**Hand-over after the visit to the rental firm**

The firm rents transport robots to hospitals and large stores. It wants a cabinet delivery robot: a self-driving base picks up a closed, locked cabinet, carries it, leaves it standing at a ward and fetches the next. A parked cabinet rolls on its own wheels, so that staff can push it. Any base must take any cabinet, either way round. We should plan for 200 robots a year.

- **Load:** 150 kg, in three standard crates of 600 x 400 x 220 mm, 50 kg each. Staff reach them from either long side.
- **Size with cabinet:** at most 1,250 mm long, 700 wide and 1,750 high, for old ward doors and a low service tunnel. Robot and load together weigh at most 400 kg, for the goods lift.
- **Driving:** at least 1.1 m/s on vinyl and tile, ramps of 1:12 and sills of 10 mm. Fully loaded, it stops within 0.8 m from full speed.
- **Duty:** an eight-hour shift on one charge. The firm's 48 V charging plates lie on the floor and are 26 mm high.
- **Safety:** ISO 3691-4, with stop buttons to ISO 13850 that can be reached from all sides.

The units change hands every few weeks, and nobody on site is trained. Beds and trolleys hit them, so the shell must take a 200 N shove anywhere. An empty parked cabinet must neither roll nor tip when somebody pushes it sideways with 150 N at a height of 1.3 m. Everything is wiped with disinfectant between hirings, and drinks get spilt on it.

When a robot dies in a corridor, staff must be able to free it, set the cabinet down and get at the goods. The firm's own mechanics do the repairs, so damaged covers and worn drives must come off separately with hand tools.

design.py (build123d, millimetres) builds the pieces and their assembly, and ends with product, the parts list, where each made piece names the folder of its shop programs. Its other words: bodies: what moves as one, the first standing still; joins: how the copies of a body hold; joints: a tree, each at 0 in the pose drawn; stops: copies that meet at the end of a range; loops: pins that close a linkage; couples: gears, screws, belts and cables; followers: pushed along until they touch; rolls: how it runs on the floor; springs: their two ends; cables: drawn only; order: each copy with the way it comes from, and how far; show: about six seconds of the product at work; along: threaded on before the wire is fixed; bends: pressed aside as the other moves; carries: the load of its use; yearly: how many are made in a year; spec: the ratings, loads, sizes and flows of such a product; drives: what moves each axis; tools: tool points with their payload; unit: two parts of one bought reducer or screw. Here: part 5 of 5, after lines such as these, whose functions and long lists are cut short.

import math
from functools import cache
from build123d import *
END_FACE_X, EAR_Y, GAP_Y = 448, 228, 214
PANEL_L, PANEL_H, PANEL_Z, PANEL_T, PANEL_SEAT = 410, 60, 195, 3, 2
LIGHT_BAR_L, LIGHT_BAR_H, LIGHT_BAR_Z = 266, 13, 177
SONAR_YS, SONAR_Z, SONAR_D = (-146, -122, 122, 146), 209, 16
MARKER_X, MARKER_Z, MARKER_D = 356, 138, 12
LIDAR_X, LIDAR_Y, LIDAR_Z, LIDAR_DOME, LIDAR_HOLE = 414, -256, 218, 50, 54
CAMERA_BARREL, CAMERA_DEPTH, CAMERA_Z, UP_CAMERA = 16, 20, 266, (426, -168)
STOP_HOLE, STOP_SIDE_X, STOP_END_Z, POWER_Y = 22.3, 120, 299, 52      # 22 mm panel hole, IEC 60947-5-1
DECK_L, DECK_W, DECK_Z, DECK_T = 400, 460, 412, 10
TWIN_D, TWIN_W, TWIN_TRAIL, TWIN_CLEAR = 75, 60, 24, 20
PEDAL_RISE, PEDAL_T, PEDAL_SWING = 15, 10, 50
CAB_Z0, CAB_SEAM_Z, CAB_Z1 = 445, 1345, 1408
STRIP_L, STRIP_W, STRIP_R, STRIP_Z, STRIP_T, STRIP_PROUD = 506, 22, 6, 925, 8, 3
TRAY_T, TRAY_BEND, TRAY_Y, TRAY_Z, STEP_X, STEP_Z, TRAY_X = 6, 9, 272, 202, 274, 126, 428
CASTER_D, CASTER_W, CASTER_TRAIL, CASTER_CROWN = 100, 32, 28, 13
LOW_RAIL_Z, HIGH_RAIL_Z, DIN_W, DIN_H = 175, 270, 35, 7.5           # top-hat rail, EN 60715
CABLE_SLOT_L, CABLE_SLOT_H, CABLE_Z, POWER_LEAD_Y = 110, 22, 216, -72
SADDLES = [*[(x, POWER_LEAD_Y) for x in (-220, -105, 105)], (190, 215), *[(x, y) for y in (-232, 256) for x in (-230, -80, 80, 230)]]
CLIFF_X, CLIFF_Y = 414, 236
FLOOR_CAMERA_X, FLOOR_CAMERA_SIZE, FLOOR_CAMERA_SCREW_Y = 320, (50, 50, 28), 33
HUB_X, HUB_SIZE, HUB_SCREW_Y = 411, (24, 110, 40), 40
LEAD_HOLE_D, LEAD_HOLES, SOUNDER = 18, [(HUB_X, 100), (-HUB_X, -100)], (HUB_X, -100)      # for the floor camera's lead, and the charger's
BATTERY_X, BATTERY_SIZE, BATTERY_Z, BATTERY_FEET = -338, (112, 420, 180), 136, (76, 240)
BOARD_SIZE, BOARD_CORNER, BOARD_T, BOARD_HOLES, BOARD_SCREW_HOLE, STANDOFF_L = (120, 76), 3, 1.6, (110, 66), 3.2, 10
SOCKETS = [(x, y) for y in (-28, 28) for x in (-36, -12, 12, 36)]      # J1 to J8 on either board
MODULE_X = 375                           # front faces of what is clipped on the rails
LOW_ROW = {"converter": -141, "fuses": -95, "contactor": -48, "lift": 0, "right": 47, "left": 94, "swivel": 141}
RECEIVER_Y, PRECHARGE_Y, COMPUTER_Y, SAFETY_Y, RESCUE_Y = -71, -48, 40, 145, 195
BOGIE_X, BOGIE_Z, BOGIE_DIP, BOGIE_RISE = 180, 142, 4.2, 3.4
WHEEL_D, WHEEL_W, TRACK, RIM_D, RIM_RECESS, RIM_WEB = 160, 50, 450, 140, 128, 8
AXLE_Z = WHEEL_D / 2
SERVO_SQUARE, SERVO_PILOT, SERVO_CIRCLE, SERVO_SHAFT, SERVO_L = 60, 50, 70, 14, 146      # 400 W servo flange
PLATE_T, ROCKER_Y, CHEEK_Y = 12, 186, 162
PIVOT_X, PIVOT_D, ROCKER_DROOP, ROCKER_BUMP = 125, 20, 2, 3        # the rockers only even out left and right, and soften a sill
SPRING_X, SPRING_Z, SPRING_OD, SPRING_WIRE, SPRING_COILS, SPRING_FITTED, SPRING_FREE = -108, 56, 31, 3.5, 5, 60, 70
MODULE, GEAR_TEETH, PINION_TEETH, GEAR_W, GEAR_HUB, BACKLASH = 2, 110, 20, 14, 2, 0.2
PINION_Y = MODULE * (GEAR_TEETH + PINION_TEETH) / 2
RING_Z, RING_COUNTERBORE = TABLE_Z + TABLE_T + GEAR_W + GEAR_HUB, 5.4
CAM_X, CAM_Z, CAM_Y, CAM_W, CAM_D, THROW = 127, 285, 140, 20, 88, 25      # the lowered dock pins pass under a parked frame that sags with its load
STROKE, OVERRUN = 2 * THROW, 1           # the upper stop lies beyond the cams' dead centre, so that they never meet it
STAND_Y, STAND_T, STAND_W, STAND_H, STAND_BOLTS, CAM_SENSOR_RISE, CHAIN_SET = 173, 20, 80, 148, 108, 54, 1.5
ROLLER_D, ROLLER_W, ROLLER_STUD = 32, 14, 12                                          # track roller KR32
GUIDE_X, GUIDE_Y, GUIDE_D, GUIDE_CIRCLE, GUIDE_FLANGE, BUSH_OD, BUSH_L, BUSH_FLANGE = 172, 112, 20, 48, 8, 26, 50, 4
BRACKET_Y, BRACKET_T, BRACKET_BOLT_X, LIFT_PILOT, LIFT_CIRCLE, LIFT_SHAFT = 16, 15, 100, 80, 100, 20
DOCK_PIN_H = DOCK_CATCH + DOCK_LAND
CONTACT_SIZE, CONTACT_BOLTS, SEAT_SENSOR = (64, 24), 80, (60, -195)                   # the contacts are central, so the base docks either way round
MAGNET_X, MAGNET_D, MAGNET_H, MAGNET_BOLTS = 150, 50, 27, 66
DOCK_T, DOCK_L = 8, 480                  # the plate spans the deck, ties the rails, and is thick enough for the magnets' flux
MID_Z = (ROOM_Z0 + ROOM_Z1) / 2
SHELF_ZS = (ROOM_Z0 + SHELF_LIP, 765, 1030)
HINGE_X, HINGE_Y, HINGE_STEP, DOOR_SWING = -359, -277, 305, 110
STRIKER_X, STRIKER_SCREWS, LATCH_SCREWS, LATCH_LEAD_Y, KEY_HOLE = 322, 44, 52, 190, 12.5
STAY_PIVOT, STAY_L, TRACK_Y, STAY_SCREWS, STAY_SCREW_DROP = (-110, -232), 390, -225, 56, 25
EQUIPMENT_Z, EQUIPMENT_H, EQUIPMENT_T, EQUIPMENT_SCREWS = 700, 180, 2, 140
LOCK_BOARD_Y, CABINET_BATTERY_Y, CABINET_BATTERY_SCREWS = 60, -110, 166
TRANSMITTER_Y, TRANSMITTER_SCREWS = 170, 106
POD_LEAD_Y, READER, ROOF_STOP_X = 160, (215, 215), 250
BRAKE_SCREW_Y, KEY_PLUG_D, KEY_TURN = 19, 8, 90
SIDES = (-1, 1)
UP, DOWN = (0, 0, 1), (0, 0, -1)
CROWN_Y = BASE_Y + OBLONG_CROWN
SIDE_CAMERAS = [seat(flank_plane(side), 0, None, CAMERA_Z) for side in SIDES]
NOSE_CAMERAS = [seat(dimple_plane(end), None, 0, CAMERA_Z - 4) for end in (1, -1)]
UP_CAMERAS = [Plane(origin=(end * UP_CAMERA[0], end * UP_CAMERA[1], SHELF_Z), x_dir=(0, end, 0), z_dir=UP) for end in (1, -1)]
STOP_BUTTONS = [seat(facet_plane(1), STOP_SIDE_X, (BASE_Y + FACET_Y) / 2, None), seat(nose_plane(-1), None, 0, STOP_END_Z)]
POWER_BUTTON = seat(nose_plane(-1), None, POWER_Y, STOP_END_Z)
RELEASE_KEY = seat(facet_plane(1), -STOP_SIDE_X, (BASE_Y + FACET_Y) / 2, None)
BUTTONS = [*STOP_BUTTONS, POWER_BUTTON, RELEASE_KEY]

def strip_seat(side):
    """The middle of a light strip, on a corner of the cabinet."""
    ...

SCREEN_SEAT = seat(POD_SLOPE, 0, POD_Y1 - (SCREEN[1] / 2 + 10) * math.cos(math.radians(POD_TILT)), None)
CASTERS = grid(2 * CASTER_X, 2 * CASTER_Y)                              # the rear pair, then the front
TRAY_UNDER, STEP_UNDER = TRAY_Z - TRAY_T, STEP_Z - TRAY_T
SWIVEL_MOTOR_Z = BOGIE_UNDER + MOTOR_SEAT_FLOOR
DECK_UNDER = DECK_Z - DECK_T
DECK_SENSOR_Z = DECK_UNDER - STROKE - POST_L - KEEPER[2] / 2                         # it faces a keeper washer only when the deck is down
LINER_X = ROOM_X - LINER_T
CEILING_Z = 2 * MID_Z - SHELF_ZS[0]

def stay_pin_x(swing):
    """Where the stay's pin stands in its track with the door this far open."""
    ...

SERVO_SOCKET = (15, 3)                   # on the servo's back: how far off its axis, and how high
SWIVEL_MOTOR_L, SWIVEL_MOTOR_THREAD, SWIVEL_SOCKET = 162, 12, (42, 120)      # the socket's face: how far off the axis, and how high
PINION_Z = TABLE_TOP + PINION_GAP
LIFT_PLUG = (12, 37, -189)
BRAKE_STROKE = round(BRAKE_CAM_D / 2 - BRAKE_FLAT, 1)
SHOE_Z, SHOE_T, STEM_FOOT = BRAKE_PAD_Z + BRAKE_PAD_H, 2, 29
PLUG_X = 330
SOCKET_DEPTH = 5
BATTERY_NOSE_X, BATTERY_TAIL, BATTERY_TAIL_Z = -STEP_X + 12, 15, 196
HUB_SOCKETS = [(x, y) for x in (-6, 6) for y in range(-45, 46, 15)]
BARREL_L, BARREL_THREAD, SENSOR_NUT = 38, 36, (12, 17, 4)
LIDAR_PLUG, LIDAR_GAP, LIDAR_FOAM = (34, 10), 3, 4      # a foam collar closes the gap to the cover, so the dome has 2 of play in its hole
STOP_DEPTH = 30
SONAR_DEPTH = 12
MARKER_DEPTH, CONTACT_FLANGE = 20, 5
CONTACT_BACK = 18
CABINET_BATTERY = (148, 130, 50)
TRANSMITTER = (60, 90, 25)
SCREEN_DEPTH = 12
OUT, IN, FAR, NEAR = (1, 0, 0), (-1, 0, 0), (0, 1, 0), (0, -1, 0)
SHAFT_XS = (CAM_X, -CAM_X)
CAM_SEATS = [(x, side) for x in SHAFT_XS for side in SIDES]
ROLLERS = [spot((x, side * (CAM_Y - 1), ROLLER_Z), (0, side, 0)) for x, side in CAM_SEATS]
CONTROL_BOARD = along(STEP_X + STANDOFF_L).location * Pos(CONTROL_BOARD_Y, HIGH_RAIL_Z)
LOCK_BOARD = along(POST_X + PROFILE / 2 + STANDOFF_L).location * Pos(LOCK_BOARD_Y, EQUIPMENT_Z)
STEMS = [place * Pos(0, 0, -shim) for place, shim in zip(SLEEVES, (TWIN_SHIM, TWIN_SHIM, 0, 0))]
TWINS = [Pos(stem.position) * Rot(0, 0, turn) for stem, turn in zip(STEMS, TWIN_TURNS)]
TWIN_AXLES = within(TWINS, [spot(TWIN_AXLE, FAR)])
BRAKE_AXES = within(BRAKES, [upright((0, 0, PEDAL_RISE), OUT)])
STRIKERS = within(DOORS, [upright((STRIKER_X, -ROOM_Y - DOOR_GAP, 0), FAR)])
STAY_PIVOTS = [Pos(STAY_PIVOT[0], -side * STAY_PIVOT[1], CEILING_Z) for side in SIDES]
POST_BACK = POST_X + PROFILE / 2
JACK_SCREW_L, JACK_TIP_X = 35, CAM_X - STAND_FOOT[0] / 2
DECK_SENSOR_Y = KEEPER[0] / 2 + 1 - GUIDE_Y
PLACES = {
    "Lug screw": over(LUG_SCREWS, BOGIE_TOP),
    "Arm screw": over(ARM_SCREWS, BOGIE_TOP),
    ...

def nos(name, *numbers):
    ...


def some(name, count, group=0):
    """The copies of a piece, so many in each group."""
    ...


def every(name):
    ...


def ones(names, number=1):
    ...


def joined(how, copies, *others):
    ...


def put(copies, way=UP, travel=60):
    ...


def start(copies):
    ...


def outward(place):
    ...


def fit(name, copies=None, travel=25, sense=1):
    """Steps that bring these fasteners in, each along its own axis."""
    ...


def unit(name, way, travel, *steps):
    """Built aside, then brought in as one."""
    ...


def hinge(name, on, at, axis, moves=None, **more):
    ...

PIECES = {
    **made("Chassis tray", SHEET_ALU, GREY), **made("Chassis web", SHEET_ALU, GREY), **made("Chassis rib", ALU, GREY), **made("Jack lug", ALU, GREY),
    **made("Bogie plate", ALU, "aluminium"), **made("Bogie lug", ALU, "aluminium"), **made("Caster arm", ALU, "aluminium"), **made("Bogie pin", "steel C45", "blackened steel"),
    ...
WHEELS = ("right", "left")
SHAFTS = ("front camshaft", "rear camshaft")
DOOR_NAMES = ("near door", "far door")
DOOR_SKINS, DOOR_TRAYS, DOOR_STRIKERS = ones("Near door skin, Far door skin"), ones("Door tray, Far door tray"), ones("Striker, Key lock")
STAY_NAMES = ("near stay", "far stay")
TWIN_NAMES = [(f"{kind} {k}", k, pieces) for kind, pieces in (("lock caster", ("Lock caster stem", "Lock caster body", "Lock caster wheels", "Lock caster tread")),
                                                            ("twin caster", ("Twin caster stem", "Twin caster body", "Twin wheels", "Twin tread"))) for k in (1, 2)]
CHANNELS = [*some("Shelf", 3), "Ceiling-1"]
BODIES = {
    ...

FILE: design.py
    "cabinet": [*ones("Docking plate, Contact pad, Band, Front liner, Rear liner, Equipment plate, Lock board, Cabinet battery, Front panel, Rear panel, Roof, "
                      "Screen housing, Touch screen, Badge reader, Stop transmitter"), *CHANNELS, *some("Shelf end", 8),
                *[copy for name in ("Frame rail", "Foot bar", "Leg gusset", "Leg cover", "Bar bumper", "Brake head", "Latch post", "Hinge post", "Door gasket", "Latch",
                                    "Diffuser", "Strip LEDs", "Caster shim", "Stay track", "Cross rail", "Notch liner", "Lock caster stem", "Twin caster stem") for copy in some(name, 2)],
                *[copy for name in ("Stem sleeve", "Cabinet spacer", "Long rail", "Cross bar", "Roof boss") for copy in some(name, 4)],
                *some("Shelf rib", 6), *some("Hinge arm", 6), *some("Standoff", 4, 1), *some("Board screw", 4, 1), *some("Stop button", 2, 1), *some("Button nut", 2, 2),
                *[copy for name in ("Brake screw", "Leg cover screw", "Pad screw", "Cabinet bolt", "Top rail bolt", "Cross bar bolt", "Shelf screw", "Latch screw", "Hinge screw", "Equipment screw",
                                    "Pack nut", "Pack screw", "Panel boss", "Panel screw", "Roof screw", "Screen screw", "Track nut", "Track screw") for copy in every(name)]],
    **{name: nos(body, k) for name, k, (_, body, _, _) in TWIN_NAMES},
    **{f"{name} wheels": [*nos(wheels, k), *some(tread, 2, k - 1)] for name, k, (_, _, wheels, tread) in TWIN_NAMES},
    **{f"brake pin {k}": ones("Lock caster pin, Lock caster pad", k) for k in (1, 2)},
    "key": ["Key plug-1"],
    **{f"pedal {k}": ones("Brake shaft, Brake pedal, Pedal washer, Pedal screw", k) for k in (1, 2)},
    **{door: [DOOR_SKINS[k], DOOR_TRAYS[k], DOOR_STRIKERS[k], f"Stay bracket-{k + 1}", *some("Hinge leaf", 3, k), *some("Leaf nut", 6, k), *some("Leaf screw", 6, k),
              *[copy for name in ("Striker nut", "Striker screw", "Stay nut", "Stay screw") for copy in some(name, 2, k)]] for k, door in enumerate(DOOR_NAMES)},
    **{stay: nos("Stay arm", k) for k, stay in enumerate(STAY_NAMES, 1)},
}

LOW_MODULES = [*ones("Converter, Fuse block, Contactor"), *some("Servo driver", 4)]
HIGH_MODULES = ones("Stop receiver, Precharge unit, Computer, Safety controller, Release unit")
JOINS = [
    *joined("weld", some("Chassis web", 2) + some("Chassis rib", 2) + some("Jack lug", 4), "Chassis tray-1"),      # MIG fillet welds; MAG on the frame
    *joined("weld", some("Chassis rib", 2), *some("Chassis web", 2)),
    *joined("weld", [*some("Cross rail", 2), "Docking plate-1"], *some("Frame rail", 2)),
    *[join for k in (1, 2) for join in joined("weld", ones("Foot bar, Leg gusset", k), f"Frame rail-{k}")],
    *[join for k in range(2) for join in joined("weld", nos("Stem sleeve", k + 1, k + 3) + nos("Leg gusset", k + 1), f"Foot bar-{k + 1}")],
    *[join for k in range(3) for join in joined("weld", some("Shelf rib", 2, k), f"Shelf-{k + 1}")],      # spot welds
    *[join for k, channel in enumerate(CHANNELS) for join in joined("weld", some("Shelf end", 2, k), channel)],      # TIG, and polished
    *joined("press", every("Track nut"), "Ceiling-1"), ["Rocker bush-3", "Bogie lug-1", "press"], ["Rocker bush-4", "Bogie lug-2", "press"],
    *joined("glue", some("Wire saddle", len(SADDLES)) + some("Lead grommet", 2), "Chassis tray-1"),
    *joined("glue", some("Slot grommet", 3), "Front bulkhead-1"), ["Slot grommet-4", "Rear bulkhead-1", "glue"],
    *[[f"{inner}-{k}", f"{outer}-{k}", "press"] for inner, outer, count in (("Rocker bush", "Rocker", 2), ("Guide bush", "Guide tube", 4), ("Bar bumper", "Foot bar", 2),
                                                                           ("Bearing outer ring", "Bearing stand", 4)) for k in range(1, count + 1)],
    *joined("press", every("Rail nut") + some("Standoff", 4) + some("Lip nut", 4), "Front bulkhead-1"), *joined("press", some("Lip nut", 4, 1), "Rear bulkhead-1"),
    *joined("press", some("Standoff", 4, 1) + every("Pack nut"), "Equipment plate-1"),
    *joined("clamp", LOW_MODULES, "Low rail-1"), *joined("clamp", HIGH_MODULES, "High rail-1"),
    *joined("glue", some("Side camera", 2) + some("Depth camera", 4) + some("Gutter", 2), "Top cover-1"),
    *joined("glue", some("Frame rail", 2), "Band-1"), *joined("glue", some("Diffuser", 2) + some("Panel boss", 4), "Front panel-1"),
    *joined("glue", some("Panel boss", 4, 1), "Rear panel-1"), *joined("glue", some("Roof boss", 4) + ones("Badge reader, Screen housing"), "Roof-1"),
    *[join for k, n in enumerate((1, 2)) for join in (
        *joined("press", some("Bearing inner ring", 2, k), f"Camshaft-{n}"), *joined("press", some("Skirt nut", 2, k), f"Skirt end-{n}"),
        *joined("press", some("Leaf nut", 6, k) + some("Striker nut", 2, k) + some("Stay nut", 2, k), DOOR_TRAYS[k]), *joined("glue", some("Marker lamp", 2, k), f"Side cover-{n}"),
        *joined("glue", some("Cover block", 4, k) + some("Marker lens", 2, k), f"Side cover-{n}"),
        *joined("glue", some("End rail", 2, k) + nos("Sensor panel", n), f"End cover-{n}"),
        *joined("glue", ones("Light bar, Sonar bar", n), f"Sensor panel-{n}"),
        *joined("glue", ones("Latch post, Hinge post", n) + nos("Long rail", n, n + 2), f"Door gasket-{n}"),
        [f"Bar LEDs-{n}", f"Light bar-{n}", "glue"], [f"Strip LEDs-{n}", f"Diffuser-{n}", "glue"], [f"Tyre-{n}", f"Wheel rim-{n}", "glue"],
        *joined("glue", some("Frame rail", 2), f"Notch liner-{n}"),
        [f"Lidar collar-{n}", f"Lidar-{n}", "glue"], [DOOR_SKINS[k], DOOR_TRAYS[k], "glue"])],
]

BRAKE_PIN_RANGE = [-BRAKE_STROKE, round(-STEM_FOOT - SHOE_Z - SHOE_T, 2)]
JOINTS = [
    hinge("bogie", "base", (BOGIE_X, 0, BOGIE_Z), FAR, range=[-BOGIE_DIP, BOGIE_RISE], holds_by="load"),       # the floor sets its angle
    hinge("swivel", "bogie", (0, 0, RING_Z), UP, range=[-90, 90]),
    hinge("swivel pinion", "bogie", (0, PINION_Y, PINION_Z), UP),
    *[joint for name, side in zip(WHEELS, SIDES) for joint in (
        hinge(f"{name} rocker", "swivel", (PIVOT_X, side * ROCKER_Y, AXLE_Z), FAR, range=[-ROCKER_DROOP, ROCKER_BUMP]),
        hinge(f"{name} wheel", f"{name} rocker", (0, side * TRACK / 2, AXLE_Z), FAR),
        hinge(f"{name} rotor", f"{name} rocker", (0, side * ROCKER_Y, AXLE_Z), FAR))],
    *[joint for k, (x, y) in enumerate(CASTERS, 1) for joint in (
        hinge(f"caster {k}", "bogie" if x > 0 else "base", (x, y, STEP_UNDER - 8), UP),
        hinge(f"caster wheel {k}", f"caster {k}", (x - CASTER_TRAIL, y, CASTER_D / 2), FAR))],
    hinge("lift drive", "base", (0, BRACKET_Y, CAM_Z), FAR, range=[0, 180], after={"dock": STROKE - TWIN_CLEAR}),
    *[hinge(shaft, "base", (x, 0, CAM_Z), FAR) for shaft, x in zip(SHAFTS, SHAFT_XS)],
    {"name": "deck", "type": "slide", "on": "base", "moves": "deck", "at": [0, 0, DECK_Z], "axis": list(UP), "range": [-STROKE, OVERRUN]},
    *[hinge(f"roller {k}", "deck", place.position, FAR) for k, place in enumerate(ROLLERS, 1)],
    {"name": "dock", "type": "slide", "on": "deck", "moves": "cabinet", "at": [0, 0, DECK_Z], "axis": list(UP), "range": [0, STROKE - TWIN_CLEAR], "lifts_off": True,
     "holds_by": "load"},
    *[joint for (name, _, _), twin, axle in zip(TWIN_NAMES, TWINS, TWIN_AXLES) for joint in (
        hinge(name, "cabinet", twin.position, UP), hinge(f"{name} wheels", name, axle.position, axle.z_axis.direction))],
    *[{"name": f"brake pin {k}", "type": "slide", "on": "cabinet", "moves": f"brake pin {k}", "at": list(stem.position), "axis": list(UP), "range": BRAKE_PIN_RANGE}
      for k, stem in enumerate(STEMS[:2], 1)],
    *[hinge(f"pedal {k}", "cabinet", axis.position, outward(axis), range=[0, PEDAL_SWING], holds_by=ones("Brake head, Brake shaft", k)) for k, axis in enumerate(BRAKE_AXES, 1)],
    *[hinge(door, "cabinet", (HINGE_X, -side * HINGE_Y, MID_Z), (0, 0, side), range=[0, DOOR_SWING], holds_by="hand") for door, side in zip(DOOR_NAMES, SIDES)],
    *[hinge(stay, door, pivot.position, UP) for stay, door, pivot in zip(STAY_NAMES, DOOR_NAMES, STAY_PIVOTS)],
    hinge("key", "far door", STRIKERS[1].position, outward(STRIKERS[1]), range=[0, KEY_TURN], holds_by=ones("Key lock, Key plug")),
]

STOPS = [
    {"joint": "bogie", "at": -BOGIE_DIP, "between": ones("Caster arm, Chassis tray")}, {"joint": "bogie", "at": BOGIE_RISE, "between": ones("Bogie plate, Chassis tray")},
    *[{"joint": f"{side} rocker", "at": angle, "between": ones(pair, k)}
      for k, side in enumerate(WHEELS, 1) for angle, pair in ((-ROCKER_DROOP, "Rocker, Stop screw"), (ROCKER_BUMP, "Rocker, Spring seat"))],
    {"joint": "deck", "at": OVERRUN, "between": ones("Keeper washer, Guide bush")}, {"joint": "deck", "at": -STROKE, "between": ones("Deck, Guide bush")},
    *[{"joint": f"brake pin {k}", "at": end, "between": ones(pair, k)}
      for k in (1, 2) for end, pair in zip(BRAKE_PIN_RANGE, ("Lock caster pad, Lock caster wheels", "Lock caster pin, Lock caster stem"))],
    *[{"joint": "key", "at": angle, "between": ones("Key plug, Key lock")} for angle in (0, KEY_TURN)],
    {"joint": "dock", "at": 0, "between": ones("Docking plate, Deck")},
    *[{"joint": f"pedal {k}", "at": angle, "between": ones("Brake pedal, Foot bar", k)} for k in (1, 2) for angle in (0, PEDAL_SWING)],
    *[stop for k, door in enumerate(DOOR_NAMES) for stop in ({"joint": door, "at": 0, "between": [DOOR_TRAYS[k], f"Door gasket-{k + 1}"]},
                                                            {"joint": door, "at": DOOR_SWING, "between": ones("Stay arm, Stay track", k + 1)})],
]


def drive_unit(k, side):
    n, way, back = k + 1, (0, side, 0), (0, -side, 0)
    wheel = unit(f"wheel {n}", way, 60, start(f"Wheel rim-{n}"), put(f"Tyre-{n}", way))
    return [*unit(f"drive unit {n}", way, 200,
                  start(f"Rocker-{n}"), put(f"Rocker bush-{n}", back, 30), put(ones("Gearbox carrier, Gearbox sun, Gearbox hub", n), way, 30),
                  *fit("Carrier screw", some("Carrier screw", 4, k)), put(ones("Wheel servo, Wheel rotor", n), back, 50),
                  *fit("Servo screw", some("Servo screw", 4, k), 150), *wheel, *fit("Rim screw", some("Rim screw", 6, k), 45),
                  put(f"Rocker spring-{n}", UP, 30), put(f"Spring seat-{n}", UP, 55)),
            put(ones("Pivot screw, Stop screw", n), way, 55), *fit("Pivot nut", nos("Pivot nut", n))]


def camshaft_unit(k):
    n = k + 1
    ends = [step for m, side in zip((2 * k + 1, 2 * k + 2), SIDES) for step in (
        put(f"Cam key-{m}", UP, 12), put(f"Cam-{m}", (0, side, 0)), put(f"Cam spacer-{m}", (0, side, 0), 40),
        put(ones("Bearing inner ring, Bearing outer ring", m), (0, side, 0), 25), put(f"Bearing stand-{m}", (0, side, 0), 30))]
    return unit(SHAFTS[k], UP, 180, start(f"Camshaft-{n}"), put(f"Sprocket key-{n}", UP, 12), put(f"Sprocket-{n}", FAR, 160), put(f"Sprocket set screw-{n}", UP, 12), *ends)


def cover_units(k, sense):
    n, side, end = k + 1, (0, -sense, 0), (sense, 0, 0)
    inward = lambda way: tuple(-v for v in way)
    return [*unit(f"side cover {n}", side, 80, start(f"Side cover-{n}"), put(some("Cover block", 4, k) + some("Marker lamp", 2, k), inward(side), 50),
                  put(some("Marker lens", 2, k), side, 20)),
            *unit(f"end cover {n}", end, 80, start(f"End cover-{n}"), put(f"Sensor panel-{n}", end, 20),
                  put(f"Light bar-{n}", end, 20), put(ones("Bar LEDs, Sonar bar", n), inward(end), 70),
                  put(some("End rail", 2, k), inward(end), 70), put(some("End post", 2, k), inward(end), 70), *fit("End rail screw", some("End rail screw", 4, k), 50))]


def past_near_door(steps):
    return [{**step, "aside": {copy: [0, -600, 0] for copy in BODIES["near door"]}} for step in steps]


def door_unit(k, side):
    """Hung while the rear panel is off, so that a straight driver reaches the leaves."""
    n, out, back = k + 1, (0, side, 0), (0, -side, 0)
    stay = [put(some("Stay screw", 2, k), back, 50)]
    return [put(f"Door gasket-{n}", out, 20),
            *unit(DOOR_NAMES[k], out, 80, start(DOOR_TRAYS[k]), *fit("Leaf nut", some("Leaf nut", 6, k), 10), *fit("Striker nut", some("Striker nut", 2, k), 30),
                  *fit("Stay nut", some("Stay nut", 2, k), 30), put([DOOR_STRIKERS[k], *BODIES["key"][:k]], back, 40), *fit("Striker screw", some("Striker screw", 2, k))),
            *(past_near_door(stay) if k else stay), *fit("Leaf screw", some("Leaf screw", 6, k), 40), put(DOOR_SKINS[k], out, 40)]


def channel_steps(k):
    return [start(CHANNELS[k]), put(f"Shelf end-{2 * k + 1}", OUT, 10), put(f"Shelf end-{2 * k + 2}", IN, 10)]


def twin_caster(name, k, pieces):
    *single, tread = pieces
    return put([*[f"{piece}-{k}" for piece in single], *some(tread, 2, k - 1), *(ones("Lock caster pin, Lock caster pad", k) if "lock" in name else [])], DOWN, 50)


def caster(k):
    return put(ones("Caster plate, Caster fork, Caster wheel", k), DOWN, 30)


FRAME_STEPS = [
    start("Frame rail-1"), put([*some("Cross rail", 2), "Docking plate-1"], NEAR, 30), put("Frame rail-2", NEAR, 30),
    *[step for k in (1, 2) for step in unit(f"foot bar {k}", DOWN, 30, start(f"Foot bar-{k}"), put(nos("Stem sleeve", k, k + 2), DOWN, 30))],
    put("Leg gusset-1", IN, 30), put("Leg gusset-2", OUT, 30), put(some("Caster shim", 2), DOWN, 10), *[twin_caster(*names) for names in TWIN_NAMES],
    put(ones("Brake head, Brake shaft"), UP, 20), put(ones("Brake head, Brake shaft", 2), UP, 20), *fit("Brake screw"),
    *[step for k, end in ((1, 1), (2, -1)) for step in (put(f"Brake pedal-{k}", (-end, 0, 0), 20), put(f"Bar bumper-{k}", (0, -end, 0), 25), put(f"Leg cover-{k}", (end, 0, 0)))],
    *fit("Leg cover screw"), *fit("Pedal washer"), *fit("Pedal screw"), put("Contact pad-1", UP, 40), *fit("Pad screw"), put("Band-1", UP, 100), put(some("Notch liner", 2), DOWN, 45), put(some("Cabinet spacer", 4), UP, 10),
    put(some("Long rail", 2), UP, 20),
    *[step for k, name in enumerate(("Latch post", "Hinge post")) for step in unit(
        name.lower() + "s", UP, 30, start(f"{name}-1"), put(some("Cross bar", 2, k), FAR, 20), put(f"{name}-2", FAR, 20), *fit("Cross bar bolt", some("Cross bar bolt", 4, k), 60))],
    *fit("Cabinet bolt", travel=90), put(some("Long rail", 2, 1), UP, 20), *fit("Top rail bolt", travel=60),
    *unit("roof", UP, 100, start("Roof-1"), put(some("Roof boss", 4), DOWN, 70), put("Badge reader-1", UP, 20),
          put(some("Stop button", 2, 1), UP, 40), *fit("Button nut", some("Button nut", 2, 2), 35),
          *unit("screen", UP, 20, start("Screen housing-1"), put("Touch screen-1", SCREEN_SEAT.z_dir, 80), *fit("Screen screw"))),
    *fit("Roof screw", travel=55), put(ones("Front liner, Rear liner"), NEAR, 560),
    *[step for k in range(3) for step in unit(f"shelf {k + 1}", NEAR, 560, *channel_steps(k), put(some("Shelf rib", 2, k), DOWN, 30))],
    {"group": "ceiling", "steps": [*channel_steps(3), *fit("Track nut", travel=30)]}, {"put": ["@ceiling"], "path": [[0, 0, -30], [0, -560, 0]]},
    *fit("Shelf screw", travel=30), *[put(ones("Stay track, Stay arm, Stay bracket", k), DOWN, 40) for k in (1, 2)], *fit("Track screw"),
    put(some("Latch", 2), IN, 30), *fit("Latch screw", travel=50),
    *unit("equipment", OUT, 100, start("Equipment plate-1"), *fit("Standoff", some("Standoff", 4, 1), sense=-1), *fit("Pack nut"),
          put(ones("Lock board, Cabinet battery, Stop transmitter"), OUT, 20), *fit("Board screw", some("Board screw", 4, 1)), *fit("Pack screw")),
    *fit("Equipment screw"), *[put(ones("Hinge arm, Hinge leaf", k), IN, 30) for k in range(1, 7)], *fit("Hinge screw"),
    *unit("front panel", OUT, 120, start("Front panel-1"),
          *[step for k, side in enumerate(SIDES, 1) for step in (put(f"Diffuser-{k}", strip_seat(side).z_dir, 20), put(f"Strip LEDs-{k}", -strip_seat(side).z_dir, 100))],
          put(some("Panel boss", 4), IN, 90)), *fit("Panel screw", some("Panel screw", 4), 55),
    *door_unit(0, -1), *door_unit(1, 1),
    *unit("rear panel", IN, 120, start("Rear panel-1"), put(some("Panel boss", 4, 1), OUT, 90)), *past_near_door(fit("Panel screw", some("Panel screw", 4, 1), 55)),
]

BOGIE_STEPS = [
    start("Bogie plate-1"), put(ones("Swivel outer ring, Swivel inner ring"), DOWN, 30), *fit("Ring screw", travel=35),
    *unit("swivel motor", UP, 60, start(ones("Swivel gearmotor, Swivel output")), put("Swivel pinion-1", DOWN, 40), *fit("Pinion set screw")),
    *fit("Swivel motor screw", travel=35), put("Swivel gear-1", DOWN, 30), *fit("Gear screw", travel=40),
    *[step for k, side in enumerate(SIDES, 1) for step in unit(f"lug {k}", DOWN, 20, start(f"Bogie lug-{k}"), put(f"Rocker bush-{k + 2}", (0, side, 0), 30))],
    *fit("Lug screw", travel=35), put(some("Caster arm", 2), DOWN, 20), *fit("Arm screw", travel=40),
    caster(3), caster(4), *fit("Caster screw", some("Caster screw", 8, 1), 120),
    *unit("turntable", DOWN, 100, start("Turntable-1"), put(some("Cheek", 2), DOWN, 20), *fit("Cheek screw"), *drive_unit(0, -1), *drive_unit(1, 1), *fit("Seat screw")),
    *fit("Table screw", travel=160),
]

ORDER = [
    start("Chassis tray-1"), put(some("Chassis rib", 2), DOWN, 110), put("Chassis web-1", NEAR, 20), put("Chassis web-2", FAR, 20), put(some("Jack lug", 4), UP, 20),
    put(some("Wire saddle", len(SADDLES)) + some("Lead grommet", 2), UP, 15),
    *[step for k in range(1, 5) for step in unit(f"guide {k}", UP, 30, start(f"Guide tube-{k}"), put(f"Guide bush-{k}", UP, 30))],
    *fit("Guide washer"), *fit("Guide screw"), put("Deck sensor-1", FAR, 15), *fit("Deck sensor nut", travel=40),
    *[step for k, place in enumerate(PLACES["Jack screw"], 1) for step in unit(
        f"jack {k}", outward(place), 26, start(f"Jack screw-{k}"), *fit("Jack nut", nos("Jack nut", k), JACK_SCREW_L, sense=-1))],
    *camshaft_unit(0), *camshaft_unit(1), put(some("Cam sensor", 2), NEAR, 45), *fit("Cam sensor nut", travel=12),
    *unit("lift motor", UP, 200, start("Motor bracket-1"), put(ones("Lift gearmotor, Lift output"), NEAR, 90), *fit("Lift motor screw", travel=80),
          put("Drive sprocket-1", FAR), *fit("Drive set screw")),
    *fit("Bracket screw"), *fit("Stand nut", sense=-1), *fit("Stand washer"), *fit("Stand screw", travel=35), *[{"put": [copy], "in_place": "opened"} for copy in some("Chain", 2)],
    caster(1), caster(2), *fit("Caster screw", some("Caster screw", 8), 120), *fit("Caster nut"),
    put(ones("Charge contacts, Floor camera, Sounder"), DOWN, 40), *fit("Charge contact screw"), *fit("Floor camera screw", travel=40), *fit("Button nut", nos("Button nut", 7), 35),
    put(some("Cliff sensor", 4), UP, 40), *fit("Floor sensor nut", travel=20),
    *unit("front bulkhead", OUT, 200, start("Front bulkhead-1"), *fit("Rail nut"), *fit("Lip nut", some("Lip nut", 4), 10), *fit("Standoff", some("Standoff", 4), sense=-1),
          put(ones("High rail, Control board") + some("Slot grommet", 3), OUT, 20), *fit("Rail screw"), *fit("Board screw", some("Board screw", 4))),
    *unit("rear bulkhead", IN, 200, start("Rear bulkhead-1"), *fit("Lip nut", some("Lip nut", 4, 1), 10), put("Slot grommet-4", IN, 20)),
    put("Low rail-1", OUT, 20), *fit("Bulkhead screw"),
    *[put(copy, FAR, 520) for copy in LOW_MODULES + HIGH_MODULES],
    put("Battery-1", IN, 180), *fit("Battery screw"), put(some("Sensor hub", 2), UP, 20), *fit("Hub screw"),
    *[step for k in (1, 2) for step in unit(f"lidar {k}", UP, 240, start(f"Lidar bracket-{k}"), put(f"Lidar-{k}", UP, 20), *fit("Lidar screw", some("Lidar screw", 2, k - 1)),
                                            put(f"Lidar collar-{k}", UP, 40))],
    *fit("Lidar foot screw"),
    *unit("deck", UP, 150, start("Deck-1"), put(some("Dock pin", 2), UP, 20), *fit("Dock pin washer"), *fit("Dock pin screw"),
          *[step for k, (_, side) in enumerate(CAM_SEATS, 1) for step in unit(
              f"roller block {k}", DOWN, 20, start(f"Roller block-{k}"), put(ones("Roller stud, Track roller", k), (0, side, 0), 35), *fit("Roller nut", nos("Roller nut", k)))],
          *fit("Roller block screw"), put([*some("Seat sensor", 2), *some("Holding magnet", 2), "Deck contacts-1"], DOWN, 40), *fit("Seat sensor nut", travel=35), *fit("Contact screw"),
          put(some("Guide post", 4), DOWN, 20), *fit("Post screw", travel=35),
          *[step for k, end in enumerate((OUT, IN)) for step in unit(f"skirt {k + 1}", end, 40, start(f"Skirt end-{k + 1}"), *fit("Skirt nut", some("Skirt nut", 2, k)))],
          put("Skirt side-1", NEAR, 20), put("Skirt side-2", FAR, 20), *fit("Skirt screw")),
    *fit("Keeper washer", travel=160), *fit("Keeper screw", travel=170),
    *unit("bogie", DOWN, 260, *BOGIE_STEPS), put("Bogie pin-1", NEAR, 45), put("Bogie pin-2", FAR, 45), *fit("Pin screw"),
    *cover_units(0, 1), *cover_units(1, -1), *fit("Cover screw"), *fit("End post screw"),
    *unit("top cover", UP, 200, start("Top cover-1"), put(some("Gutter", 2), DOWN, 100),
          *[put(f"{name}-{k}", place.z_dir, 40) for name, places in (("Side camera", SIDE_CAMERAS), ("Depth camera", NOSE_CAMERAS + UP_CAMERAS), ("Stop button", STOP_BUTTONS),
                                                                      ("Power button", [POWER_BUTTON]), ("Release key", [RELEASE_KEY]))
            for k, place in enumerate(places, 1)], *fit("Button nut", some("Button nut", len(BUTTONS)), 35)),
    *fit("Top cover screw"),
    {"group": "cabinet", "steps": FRAME_STEPS}, {"put": ["@cabinet"], "path": [[0, 0, DOCK_PIN_H + 3], [0, -700, 0]]},
]


def cable(d, body, *route, finish="black rubber"):
    """Straight runs between these corners, bent at 3.2 diameters; a name in the route hands the cable on to that body."""
    corners = []
    for item in route:
        if isinstance(item, str):
            body = item
        else:
            corners.append((body, Vector(item)))
    ways = [(b - a).normalized() for (_, a), (_, b) in zip(corners, corners[1:])]
    marks = [(*corners[0], ways[0])]
    for (on, point), before, after in zip(corners[1:], ways, ways[1:]):
        run = 3.2 * d * math.tan(math.radians(before.get_angle(after)) / 2)
        marks += [(on, point - before * run, before), (on, point + after * run, after)]
    marks.append((*corners[-1], ways[-1]))
    return {"d": d, "finish": finish, "through": [[on, [round(v, 1) for v in point], [round(v, 3) for v in way]] for on, point, way in marks]}


def behind(place, *depths):
    return [tuple(place.offset(-depth).origin) for depth in depths]


def jumper(d, a, b, z, finish="black rubber"):
    """From one module of the low row to the next."""
    x = MODULE_X + 3.5 * d
    return cable(d, "base", (MODULE_X, LOW_ROW[a], z), (x, LOW_ROW[a], z), (x, LOW_ROW[b], z), (MODULE_X, LOW_ROW[b], z), finish=finish)


def to_plug(name, x):
    """Through the bulkhead's slot to a module's plug."""
    return [(x, LOW_ROW[name], CABLE_Z), (PLUG_X, LOW_ROW[name], CABLE_Z)]

def to_socket(board, number, stand_off, z=None):
    """Square on to a socket of a board, coming from the height z."""
    x, y, height = (board * Pos(*SOCKETS[number - 1], BOARD_T)).position
    return [*([(x + stand_off, y, z)] if z else []), (x + stand_off, y, height), (x, y, height)]


def to_hub(row, y, z):
    """Down from the height z into a socket of the front hub's inner (-1) or outer (1) row."""
    x = HUB_X + row * HUB_SOCKETS[-1][0]
    return [(x, y, z), (x, y, STEP_Z + HUB_SIZE[2] - SOCKET_DEPTH)]


def to_transmitter(x, y, z):
    """From x square on to the stop transmitter's face, this far off its middle."""
    return [(reach, TRANSMITTER_Y + y, EQUIPMENT_Z + z) for reach in (x, POST_BACK + EQUIPMENT_T + TRANSMITTER[2])]


def fold(x, y, z, to):
    """A service loop: out along y, and back 21 lower."""
    return [(x, y, z), (x, to, z), (x, to, z - 21)]


def turned_round(route):
    return [(-x, -y, z) for x, y, z in route]


def from_front(x, y, z):
    return [(MODULE_X, y, z), (x, y, z)]


BARREL_TOP, PAD_TOP = STEP_Z - 18 + BARREL_L, DECK_Z + DOCK_T + CONTACT_BACK
SERVO_LEAD_Y, JUNCTION_Y = ROCKER_Y - PLATE_T / 2 - SERVO_L - SERVO_SOCKET[1], CONTACT_SIZE[1] / 2
CAM_LEAD_Y, SEAT_LEAD_Z, DECK_LEAD_Z = -CAM_Y - CAM_W - 2 - BARREL_L, DECK_Z - 0.5 - BARREL_L, DECK_UNDER - 8
CHAIN_OF_POWER = ("converter", "fuses", "contactor", "lift", "right", "left", "swivel")
CAMERA_BACKS = [behind(place, CAMERA_DEPTH, CAMERA_DEPTH + 12) for place in (NOSE_CAMERAS[0], UP_CAMERAS[0], SIDE_CAMERAS[0])]
BUTTON_BACKS = [behind(place, STOP_DEPTH, STOP_DEPTH + 11) for place in BUTTONS]
SECOND_TERMINALS = [Plane(place.location * Pos(x, 0)) for place, x in zip(STOP_BUTTONS, (6, -6))]
HUB_LEADS = [                            # at the front; the rear is the same, turned half round
    (3, [*CAMERA_BACKS[0], (417, 150, 244), (417, 150, 223), *to_hub(1, 0, 223)]),
    (3, [*CAMERA_BACKS[1], (428, -60, 226), (428, -60, 205), (428, -170, 205), (428, -170, 184), (428, -60, 184), *to_hub(1, -30, 184)]),
    (3, [*CAMERA_BACKS[2], (-140, -266, 254), (-140, -266, 233), (0, -266, 233), (330, -266, 244), (372, -217, 244), (402, -217, 244), *to_hub(-1, -15, 244)]),
    (4, [*[(LIDAR_X, LIDAR_Y + run, LIDAR_Z + LIDAR_PLUG[1]) for run in (LIDAR_PLUG[0], 60)], *to_hub(-1, -30, 212)]),
    (3, [(END_FACE_X - PANEL_SEAT - SONAR_DEPTH, 15, SONAR_Z), *to_hub(1, 15, SONAR_Z)]),
    (3, [(END_FACE_X - PANEL_SEAT - 3, 30, LIGHT_BAR_Z), *to_hub(1, 30, LIGHT_BAR_Z)]),
    *[(3, [(CLIFF_X, side * CLIFF_Y, BARREL_TOP), (CLIFF_X, side * CLIFF_Y, 176), (421, side * 120, 176), *to_hub(1, side * 45, 176)]) for side in SIDES],
    *[(3, [(MARKER_X, side * (CROWN_Y - MARKER_DEPTH), MARKER_Z), (MARKER_X, side * 262, MARKER_Z),
           *[(x, side * y, 186) for x, y in ((MARKER_X, 262), (370, 222), (401, 222), (401, 80))], *to_hub(-1, side * 45, 186)]) for side in SIDES],
]

# Rails   48 V  battery, switched on by the power button; 2 x 4 mm2 to the fuse block
#               40 A fuse, contactor: the four servo drivers (12 A each, 35 A peak), on cores of 6 mm2; 10 A fuse: the converter
#               the precharge unit first fills the drivers' DC links (4 mF) through 22 ohm, with 2.4 A at most, and closes the coil's circuit at 95 %, after 0.3 s
#               the charge contacts are dead until the battery's management board has found the charger
#         24 V  converter, 5 A, ahead of the contactor: the drivers' logic, encoders and brakes (1.7 A), and, behind a 3 A fuse, the control board, which switches
#               the deck's magnets and contacts and feeds the safety controller, with the stop receiver, the precharge unit and the contactor's coil
#         24 V  release unit, 3 A from its own battery, through diodes: a lead to each driver, and one to the safety controller
#         12 V  converter, 8 A: computer, which feeds both sensor hubs over their network cables (PoE+)
#         24 V  cabinet battery, 29.2 V when full: stop transmitter; behind a 3 A fuse, lock board, latches and badge reader; screen and strips are off while it waits
# Drives  each wheel servo, the lift and the swivel: one hybrid cable (phases, brake, encoder) to its own driver; logic supply, CAN and STO run from driver to driver
#         the wheels' cables are rated for 360 degrees of twist a metre, and lie free for 400 from the servo to the bulkhead; their drivers brake with the brakes' 25 N m at most
# Stop    the safety controller takes the base's two buttons on wires, the roof's two by radio, and, hard-wired through each hub, the fields of lidar and sonar
#         a field: the drivers slow down at 1.5 m/s2, then STO drops and the brakes close; contactor, CAN and encoders stay on
#         a button, or a lost link: the same, and the contactor drops too, until a deliberate reset
#         the base logs on to a cabinet's transmitter before it goes under, and off when it has left, so the roof's buttons work through the whole stroke
#         each seat sensor is one channel of "cabinet aboard", over the deck's yellow cable: with it the link must be up; without it a bare base drives with none
#         the wheels are freed only with a cabinet aboard, or while the deck sensor sees the deck down
# Rescue  key at "free wheels": the release unit feeds the brake cores of both wheels and the swivel (0.9 A), past their dead drivers, and the robot can be pushed
#         key at "lower": it feeds the safety controller, and the lift driver's logic, DC link and jog input (2 A); the lift turns down at half speed
# Inputs  cam sensors, and the seat sensors' signal outputs: control board; lidars, cameras, sonar, cliff sensors, lamps and sounder: the hub at their end
#         door switches: lock board; the cabinet talks to the control board over a protected RS-485 pair, so neither the drives' CAN nor a stop loop crosses the deck
CABLES = [
    cable(9, "base", (BATTERY_NOSE_X - SOCKET_DEPTH, POWER_LEAD_Y, CABLE_Z), (200, POWER_LEAD_Y, CABLE_Z), *to_plug("fuses", 255), finish="orange rubber"),
    cable(8, "base", (BATTERY_X, -60, 85), (BATTERY_X, LEAD_HOLES[1][1], 85), (*LEAD_HOLES[1], 85), (*LEAD_HOLES[1], BATTERY_TAIL_Z + SOCKET_DEPTH), finish="orange rubber"),
    cable(3, "base", *BUTTON_BACKS[2], *fold(-405, POWER_Y, 231, 190), (-HUB_X, 0, BATTERY_TAIL_Z + 14),
          (-HUB_X, LEAD_HOLES[1][1] + BATTERY_TAIL - SOCKET_DEPTH, BATTERY_TAIL_Z + 14)),
    *[jumper(5, a, b, z + 15 * (k % 2), finish) for k, (a, b) in enumerate(zip(CHAIN_OF_POWER, CHAIN_OF_POWER[1:]))
      for z, finish in ((LOW_RAIL_Z + 4, "black rubber"), (LOW_RAIL_Z + 11, "red rubber"))],
    *[jumper(3, a, b, LOW_RAIL_Z - 24 + 8 * (k % 2)) for k, (a, b) in enumerate(zip(CHAIN_OF_POWER[3:], CHAIN_OF_POWER[4:]))],
    *[cable(8, f"{name} rocker", (side * SERVO_SOCKET[0], side * SERVO_LEAD_Y, AXLE_Z), "swivel", (side * SERVO_SOCKET[0], side * 5, AXLE_Z),
            "base", (side * SERVO_SOCKET[0], side * 5, CABLE_Z), (x, side * 5, CABLE_Z), *to_plug(name, 240)) for name, side, x in (("right", -1, 185), ("left", 1, 135))],
    cable(7, "base", *[(x, BRACKET_Y + LIFT_PLUG[2], CAM_Z - LIFT_PLUG[1]) for x in (LIFT_PLUG[0], 52)], (52, -45, CAM_Z - LIFT_PLUG[1]), (180, -45, 240), *to_plug("lift", 250)),
    cable(7, "bogie", *[(0, y, SWIVEL_MOTOR_Z + SWIVEL_SOCKET[1]) for y in (PINION_Y + SWIVEL_SOCKET[0], 210)], "base", (30, 215, CABLE_Z), (228, 215, CABLE_Z), *to_plug("swivel", 240)),
    # Control and safety
    cable(3, "base", (CAM_X, CAM_LEAD_Y, CAM_Z - CAM_SENSOR_RISE), (CAM_X, -215, CAM_Z - CAM_SENSOR_RISE), (220, -215, 242), (255, -181, CABLE_Z),
          *to_socket(CONTROL_BOARD, 1, 25, CABLE_Z)),
    cable(3, "base", (CAM_X, CAM_LEAD_Y, CAM_Z + CAM_SENSOR_RISE), (CAM_X, -215, CAM_Z + CAM_SENSOR_RISE), (CAM_X, -215, 256), (215, -200, 256), (250, -157, CABLE_Z),
          *to_socket(CONTROL_BOARD, 2, 25, CABLE_Z)),
    cable(4, "deck", *[(20, y, DECK_LEAD_Z - 3) for y in (-JUNCTION_Y, -60)], (80, -60, DECK_LEAD_Z - 3), (130, -60, 368), (170, -60, 368), (170, 10, 368),
          "base", (170, 10, 262), (170, -30, 262), (222, -85, 250), (238, -133, CABLE_Z), *to_socket(CONTROL_BOARD, 3, 25, CABLE_Z)),
    cable(4, "deck", *[(27, y, DECK_LEAD_Z - 3) for y in (-JUNCTION_Y, -48)], (80, -48, DECK_LEAD_Z - 3), (130, -48, 368), (184, -48, 368), (184, 30, 368),
          "base", (184, 30, 262), (184, 70, 262), (235, 110, 250), (250, 165, CABLE_Z + 5), (389, 165, CABLE_Z + 5), *from_front(389, SAFETY_Y + 14, 249)[::-1], finish="yellow rubber"),
    *[cable(3, "deck", *[(end * x, end * y, z) for x, y, z in route]) for end in (1, -1) for route in (
        [(*SEAT_SENSOR, SEAT_LEAD_Z), (*SEAT_SENSOR, 361), (SEAT_SENSOR[0], -160, 361), (SEAT_SENSOR[0], -125, DECK_LEAD_Z), (SEAT_SENSOR[0], -85, DECK_LEAD_Z),
         (10, -70, DECK_LEAD_Z), (10, -JUNCTION_Y, DECK_LEAD_Z)],
        [(MAGNET_X - MAGNET_D / 2, 0, DECK_LEAD_Z - 4), (CONTACT_SIZE[0] / 2, 0, DECK_LEAD_Z - 4)])],
    cable(3, "base", *from_front(386, -10, 159), (386, -24, 172), (386, -24, 217), (386, -109, 217), *to_socket(CONTROL_BOARD, 4, 100.4)),
    cable(4, "base", *from_front(390, -155, 199), (390, -181, 225), *to_socket(CONTROL_BOARD, 5, 104.4), finish="red rubber"),
    cable(3, "base", *from_front(386, SAFETY_Y - 10, 298), (386, -20, 314), (340, -157, 314), (325, -157, 298), to_socket(CONTROL_BOARD, 6, 25)[-1]),
    cable(3, "base", *from_front(386, -20, 290), (386, -133, 298), to_socket(CONTROL_BOARD, 7, 25)[-1]),
    cable(4, "base", *from_front(390, -128, 199), (390, -128, 275), *from_front(390, -20, 275)[::-1], finish="red rubber"),
    cable(3, "base", *from_front(386, 150, 160), *from_front(386, 150, 241)[::-1]),
    cable(3, "base", *from_front(386, SAFETY_Y - 10, 243), (386, SAFETY_Y - 10, 222), (386, PRECHARGE_Y + 4, 222), *from_front(386, PRECHARGE_Y + 4, 244)[::-1]),
    cable(5, "base", *from_front(393, PRECHARGE_Y - 3, 252), *from_front(393, PRECHARGE_Y - 3, 200)[::-1], finish="red rubber"),      # coil, and both main terminals
    cable(3, "base", *from_front(386, LOW_ROW["converter"], 151), *from_front(386, LOW_ROW["lift"] - 12, 151)[::-1], finish="red rubber"),      # the drivers' logic supply
    cable(4, "base", *from_front(389, RECEIVER_Y, 293), *from_front(389, SAFETY_Y - 16, 293)[::-1], finish="yellow rubber"),
    cable(3, "base", *[(GUIDE_X, DECK_SENSOR_Y + run, DECK_SENSOR_Z) for run in (BARREL_L, 52)], (192, -25, 248), (192, 60, 246), (232, 120, 236),
          (250, 180, CABLE_Z + 5), (391, 180, CABLE_Z + 5), *from_front(391, SAFETY_Y + 4, 252)[::-1], finish="yellow rubber"),
    *[cable(4 if axis == "lift" else 3, "base", *from_front(386 + 3 * k, RESCUE_Y - 9 + 6 * k, 244), (386 + 3 * k, RESCUE_Y - 9 + 6 * k, 168),
            *from_front(386 + 3 * k, LOW_ROW[axis] + 14, 168)[::-1], finish="red rubber") for k, axis in enumerate(("swivel", "left", "right", "lift"))],
    cable(3, "base", *from_front(386, SAFETY_Y + 10, 298), *from_front(386, RESCUE_Y - 10, 298)[::-1], finish="red rubber"),
    cable(3, "base", *BUTTON_BACKS[0], (STOP_SIDE_X, 247, 252), (-10, 247, 252), (-10, 247, 231), (200, 247, 231), (340, 236, 273), (388, 230, 273),
          *from_front(388, SAFETY_Y + 10, 273)[::-1], finish="yellow rubber"),
    cable(3, "base", *BUTTON_BACKS[1], *fold(-399, 0, 262, -140), (-399, 216, 241), (-340, 216, 241), (-290, 256, 236), (388, 256, 236),
          *from_front(388, SAFETY_Y + 10, 258)[::-1], finish="yellow rubber"),
    cable(3, "base", *behind(SECOND_TERMINALS[1], STOP_DEPTH, STOP_DEPTH + 11), (-399, 6, 252), (-399, 216, 252), (-340, 216, 252), (-300, 232, 256), (-40, 236, 256),
          *behind(SECOND_TERMINALS[0], STOP_DEPTH + 16, STOP_DEPTH), finish="yellow rubber"),
    cable(3, "base", *BUTTON_BACKS[3], (-STOP_SIDE_X, 242, 265), (-250, 242, 265), (-250, 242, 244), (300, 242, 244), (340, 230, 285), (386, 230, 285),
          *from_front(386, RESCUE_Y, 285)[::-1]),
    cable(4, "base", *from_front(398, SAFETY_Y - 10, 258), *to_hub(-1, 30, 235), finish="yellow rubber"),
    cable(4, "base", *from_front(393, SAFETY_Y, 286), (393, 256, 226), (-340, 256, 226), (-360, 218, 226), (-400, 218, 226), *turned_round([(400, -60, 200), *to_hub(-1, 0, 200)]),
          finish="yellow rubber"),
    # Sensors and lamps
    *[cable(d, "base", *(route if end > 0 else turned_round(route))) for end in (1, -1) for d, route in HUB_LEADS],
    cable(3, "base", (FLOOR_CAMERA_X + 16, FLOOR_CAMERA_SIZE[1] / 2, 104), (FLOOR_CAMERA_X + 16, LEAD_HOLES[0][1], 104), (*LEAD_HOLES[0], 104), (*LEAD_HOLES[0], 196),
          *to_hub(-1, 15, 196)),
    cable(3, "base", (*SOUNDER, STEP_UNDER + STOP_DEPTH), (*SOUNDER, 196), *to_hub(1, -15, 196)),
    cable(5, "base", (MODULE_X, 0, HIGH_RAIL_Z + 8), *to_hub(-1, 0, HIGH_RAIL_Z + 8), finish="blue rubber"),
    cable(5, "base", *from_front(395, -10, 262), (395, -10, 229), (395, -217, 229), (345, -217, 229), (300, -232, 229), (-405, -232, 229), *turned_round(to_hub(-1, 30, 229)),
          finish="blue rubber"),
    # Cabinet
    cable(4, "cabinet", (395, CABINET_BATTERY_Y + CABINET_BATTERY[0] / 2, 680), *to_socket(LOCK_BOARD, 1, 18.4), finish="red rubber"),
    cable(4, "cabinet", (-20, 0, PAD_TOP), (-20, 0, 460), (400, 30, 460), *to_socket(LOCK_BOARD, 2, 23.4, 600)),
    cable(3, "cabinet", *[(x, 0, z) for x, z in ((6 - ROOF_STOP_X, CAB_Z1 - STOP_DEPTH), (6 - ROOF_STOP_X, 1356), (ROOF_STOP_X - 6, 1356), (ROOF_STOP_X - 6, CAB_Z1 - STOP_DEPTH))],
          finish="yellow rubber"),
    cable(3, "cabinet", (ROOF_STOP_X + 6, 0, CAB_Z1 - STOP_DEPTH), (ROOF_STOP_X + 6, 0, 1356), (404, -12, 1356), (404, -12, 900), *to_transmitter(404, -12, 20), finish="yellow rubber"),
    cable(3, "cabinet", (-ROOF_STOP_X - 6, 0, CAB_Z1 - STOP_DEPTH), (-ROOF_STOP_X - 6, 0, 1356), (-ROOF_STOP_X - 6, 24, 1356), (404, 12, 1356), (404, 12, 900),
          *to_transmitter(404, 12, 20), finish="yellow rubber"),
    cable(3, "cabinet", (410, CABINET_BATTERY_Y + CABINET_BATTERY[0] / 2, EQUIPMENT_Z - 30), *to_transmitter(410, 0, -30), finish="red rubber"),
    *[cable(3, "cabinet", *[(x, y, 690) for x, y, _ in behind(strip_seat(side), STRIP_T + 2 - STRIP_PROUD, 22)], (411, side * 205, 622), *to_socket(LOCK_BOARD, socket, 34.4, 622))
      for side, socket in zip(SIDES, (3, 4))],
    *[cable(4, "cabinet", (LINER_X, side * LATCH_LEAD_Y, MID_Z), (395, side * LATCH_LEAD_Y, MID_Z), *to_socket(LOCK_BOARD, socket, 18.4, 770)) for side, socket in zip(SIDES, (5, 8))],
    cable(5, "cabinet", *[(x, y, z + CAB_Z1) for x, y, z in behind(SCREEN_SEAT, SCREEN_DEPTH, 37)], (0, POD_LEAD_Y, 1370), *to_socket(LOCK_BOARD, 6, 18.4, 1370)),
    cable(3, "cabinet", (*READER, CAB_Z1), (*READER, 1380), *to_socket(LOCK_BOARD, 7, 18.4, 1380)),
]


def lift_at(angle):
    """Cams and cabinet at this angle: once its casters stand on the floor, the cabinet stays behind the sinking deck."""
    reach, turn = (CAM_D + ROLLER_D) / 2, math.radians(angle)
    drop = THROW * (1 - math.cos(turn)) + reach - math.sqrt(reach ** 2 - (THROW * math.sin(turn)) ** 2)
    return {"lift drive": angle, "dock": min(STROKE - TWIN_CLEAR, max(0, math.ceil(drop - TWIN_CLEAR + 0.3)))}


LIFT_STEPS = (0, 65, 105, 135, 160, 180)

product = {
    "name": "Cabinet delivery robot",
    "yearly": 200,
    "pieces": PIECES,
    "bodies": BODIES,
    "joins": JOINS,
    "joints": JOINTS,
    "stops": STOPS,
    "loops": [{"between": ["cabinet", stay], "type": "slot", "at": [stay_pin_x(0), -side * TRACK_Y, CEILING_Z], "axis": list(UP), "along": list(OUT)}
              for stay, side in zip(STAY_NAMES, SIDES)],
    "couples": [
        {"follows": "swivel pinion", "drive": "swivel", "ratio": -GEAR_TEETH / PINION_TEETH, "between": ones("Swivel pinion, Swivel gear")},
        *[{"follows": f"{side} rotor", "drive": f"{side} wheel", "ratio": -20, "between": ones("Gearbox sun, Gearbox hub", k), "unit": True} for k, side in enumerate(WHEELS, 1)],
        *[{"follows": shaft, "drive": "lift drive", "ratio": 1, "between": ["Drive sprocket-1", f"Sprocket-{k}"], "belt": f"Chain-{k}"} for k, shaft in enumerate(SHAFTS, 1)],
    ],
    "followers": [{"joint": "deck", "between": ones("Track roller, Cam"), "toward": -1},
                  *[{"joint": f"brake pin {k}", "between": ones("Lock caster pin, Brake shaft", k), "toward": 1} for k in (1, 2)]],
    "bends": [ones("Lock caster pad, Lock caster wheels", k) for k in (1, 2)],
    "springs": [{"copy": f"Rocker spring-{k}", "from": ["swivel", [SPRING_X, side * ROCKER_Y, SPRING_Z + SPRING_FITTED]],
                 "to": [f"{name} rocker", [SPRING_X, side * ROCKER_Y, SPRING_Z]]} for k, name, side in zip((1, 2), WHEELS, SIDES)],
    "rolls": {"along": [1, 0, 0], "wheels": [*[[f"{side} wheel", f"Tyre-{k}"] for k, side in enumerate(WHEELS, 1)],
                                             *[[f"caster wheel {k}", f"Caster wheel-{k}"] for k in range(1, 5)]]},
    "drives": [
        # 1.27 N m x 20 x 0.9; three times that at the peak
        *[{"joint": f"{side} wheel", "by": ones("Wheel servo, Wheel rotor", k), "rated": 23, "peak": 69, "speed": 900, "brake": True} for k, side in enumerate(WHEELS, 1)],
        # 0.64 N m x 50 x 0.9 x 5.5; the peak is the gearbox's 45 N m, which its brake holds too
        {"joint": "swivel", "by": ones("Swivel gearmotor, Swivel output"), "rated": 158, "peak": 248, "speed": 65, "brake": True},
        # the gearbox's own rating; its motor gives 0.64 N m x 400 x 0.85
        {"joint": "lift drive", "by": ones("Lift gearmotor, Lift output"), "rated": 110, "peak": 176, "speed": 45, "brake": True},
    ],
    "tools": [{"on": "Shelf-2", "at": [0, 0, SHELF_ZS[1]], "payload_kg": 150}],
    "carries": [{"on": [shelf], "newtons": 490} for shelf in some("Shelf", 3)],
    "cables": CABLES,
    "order": ORDER,
    "show": [
        {"move": {"roll": 600}, "seconds": 1.5},
        *[{"move": lift_at(angle), "seconds": 0.2, "steady": True} for angle in LIFT_STEPS[1:]],
        {"move": {"swivel": 90, "near door": 100, "pedal 1": PEDAL_SWING, "pedal 2": PEDAL_SWING}, "seconds": 1.4},
        {"light": True, "seconds": 0.4},
        {"move": {"swivel": 0, "near door": 0, "pedal 1": 0, "pedal 2": 0}, "seconds": 1.4},
        *[{"move": lift_at(angle), "seconds": 0.15, "steady": True} for angle in LIFT_STEPS[-2::-1]],
        {"move": {"roll": 0}, "seconds": 1.2},
    ],
    "spec": {"size": [1126, 607, 1564], "grams": 160000, "volts": 48, "run_hours": 8},
}
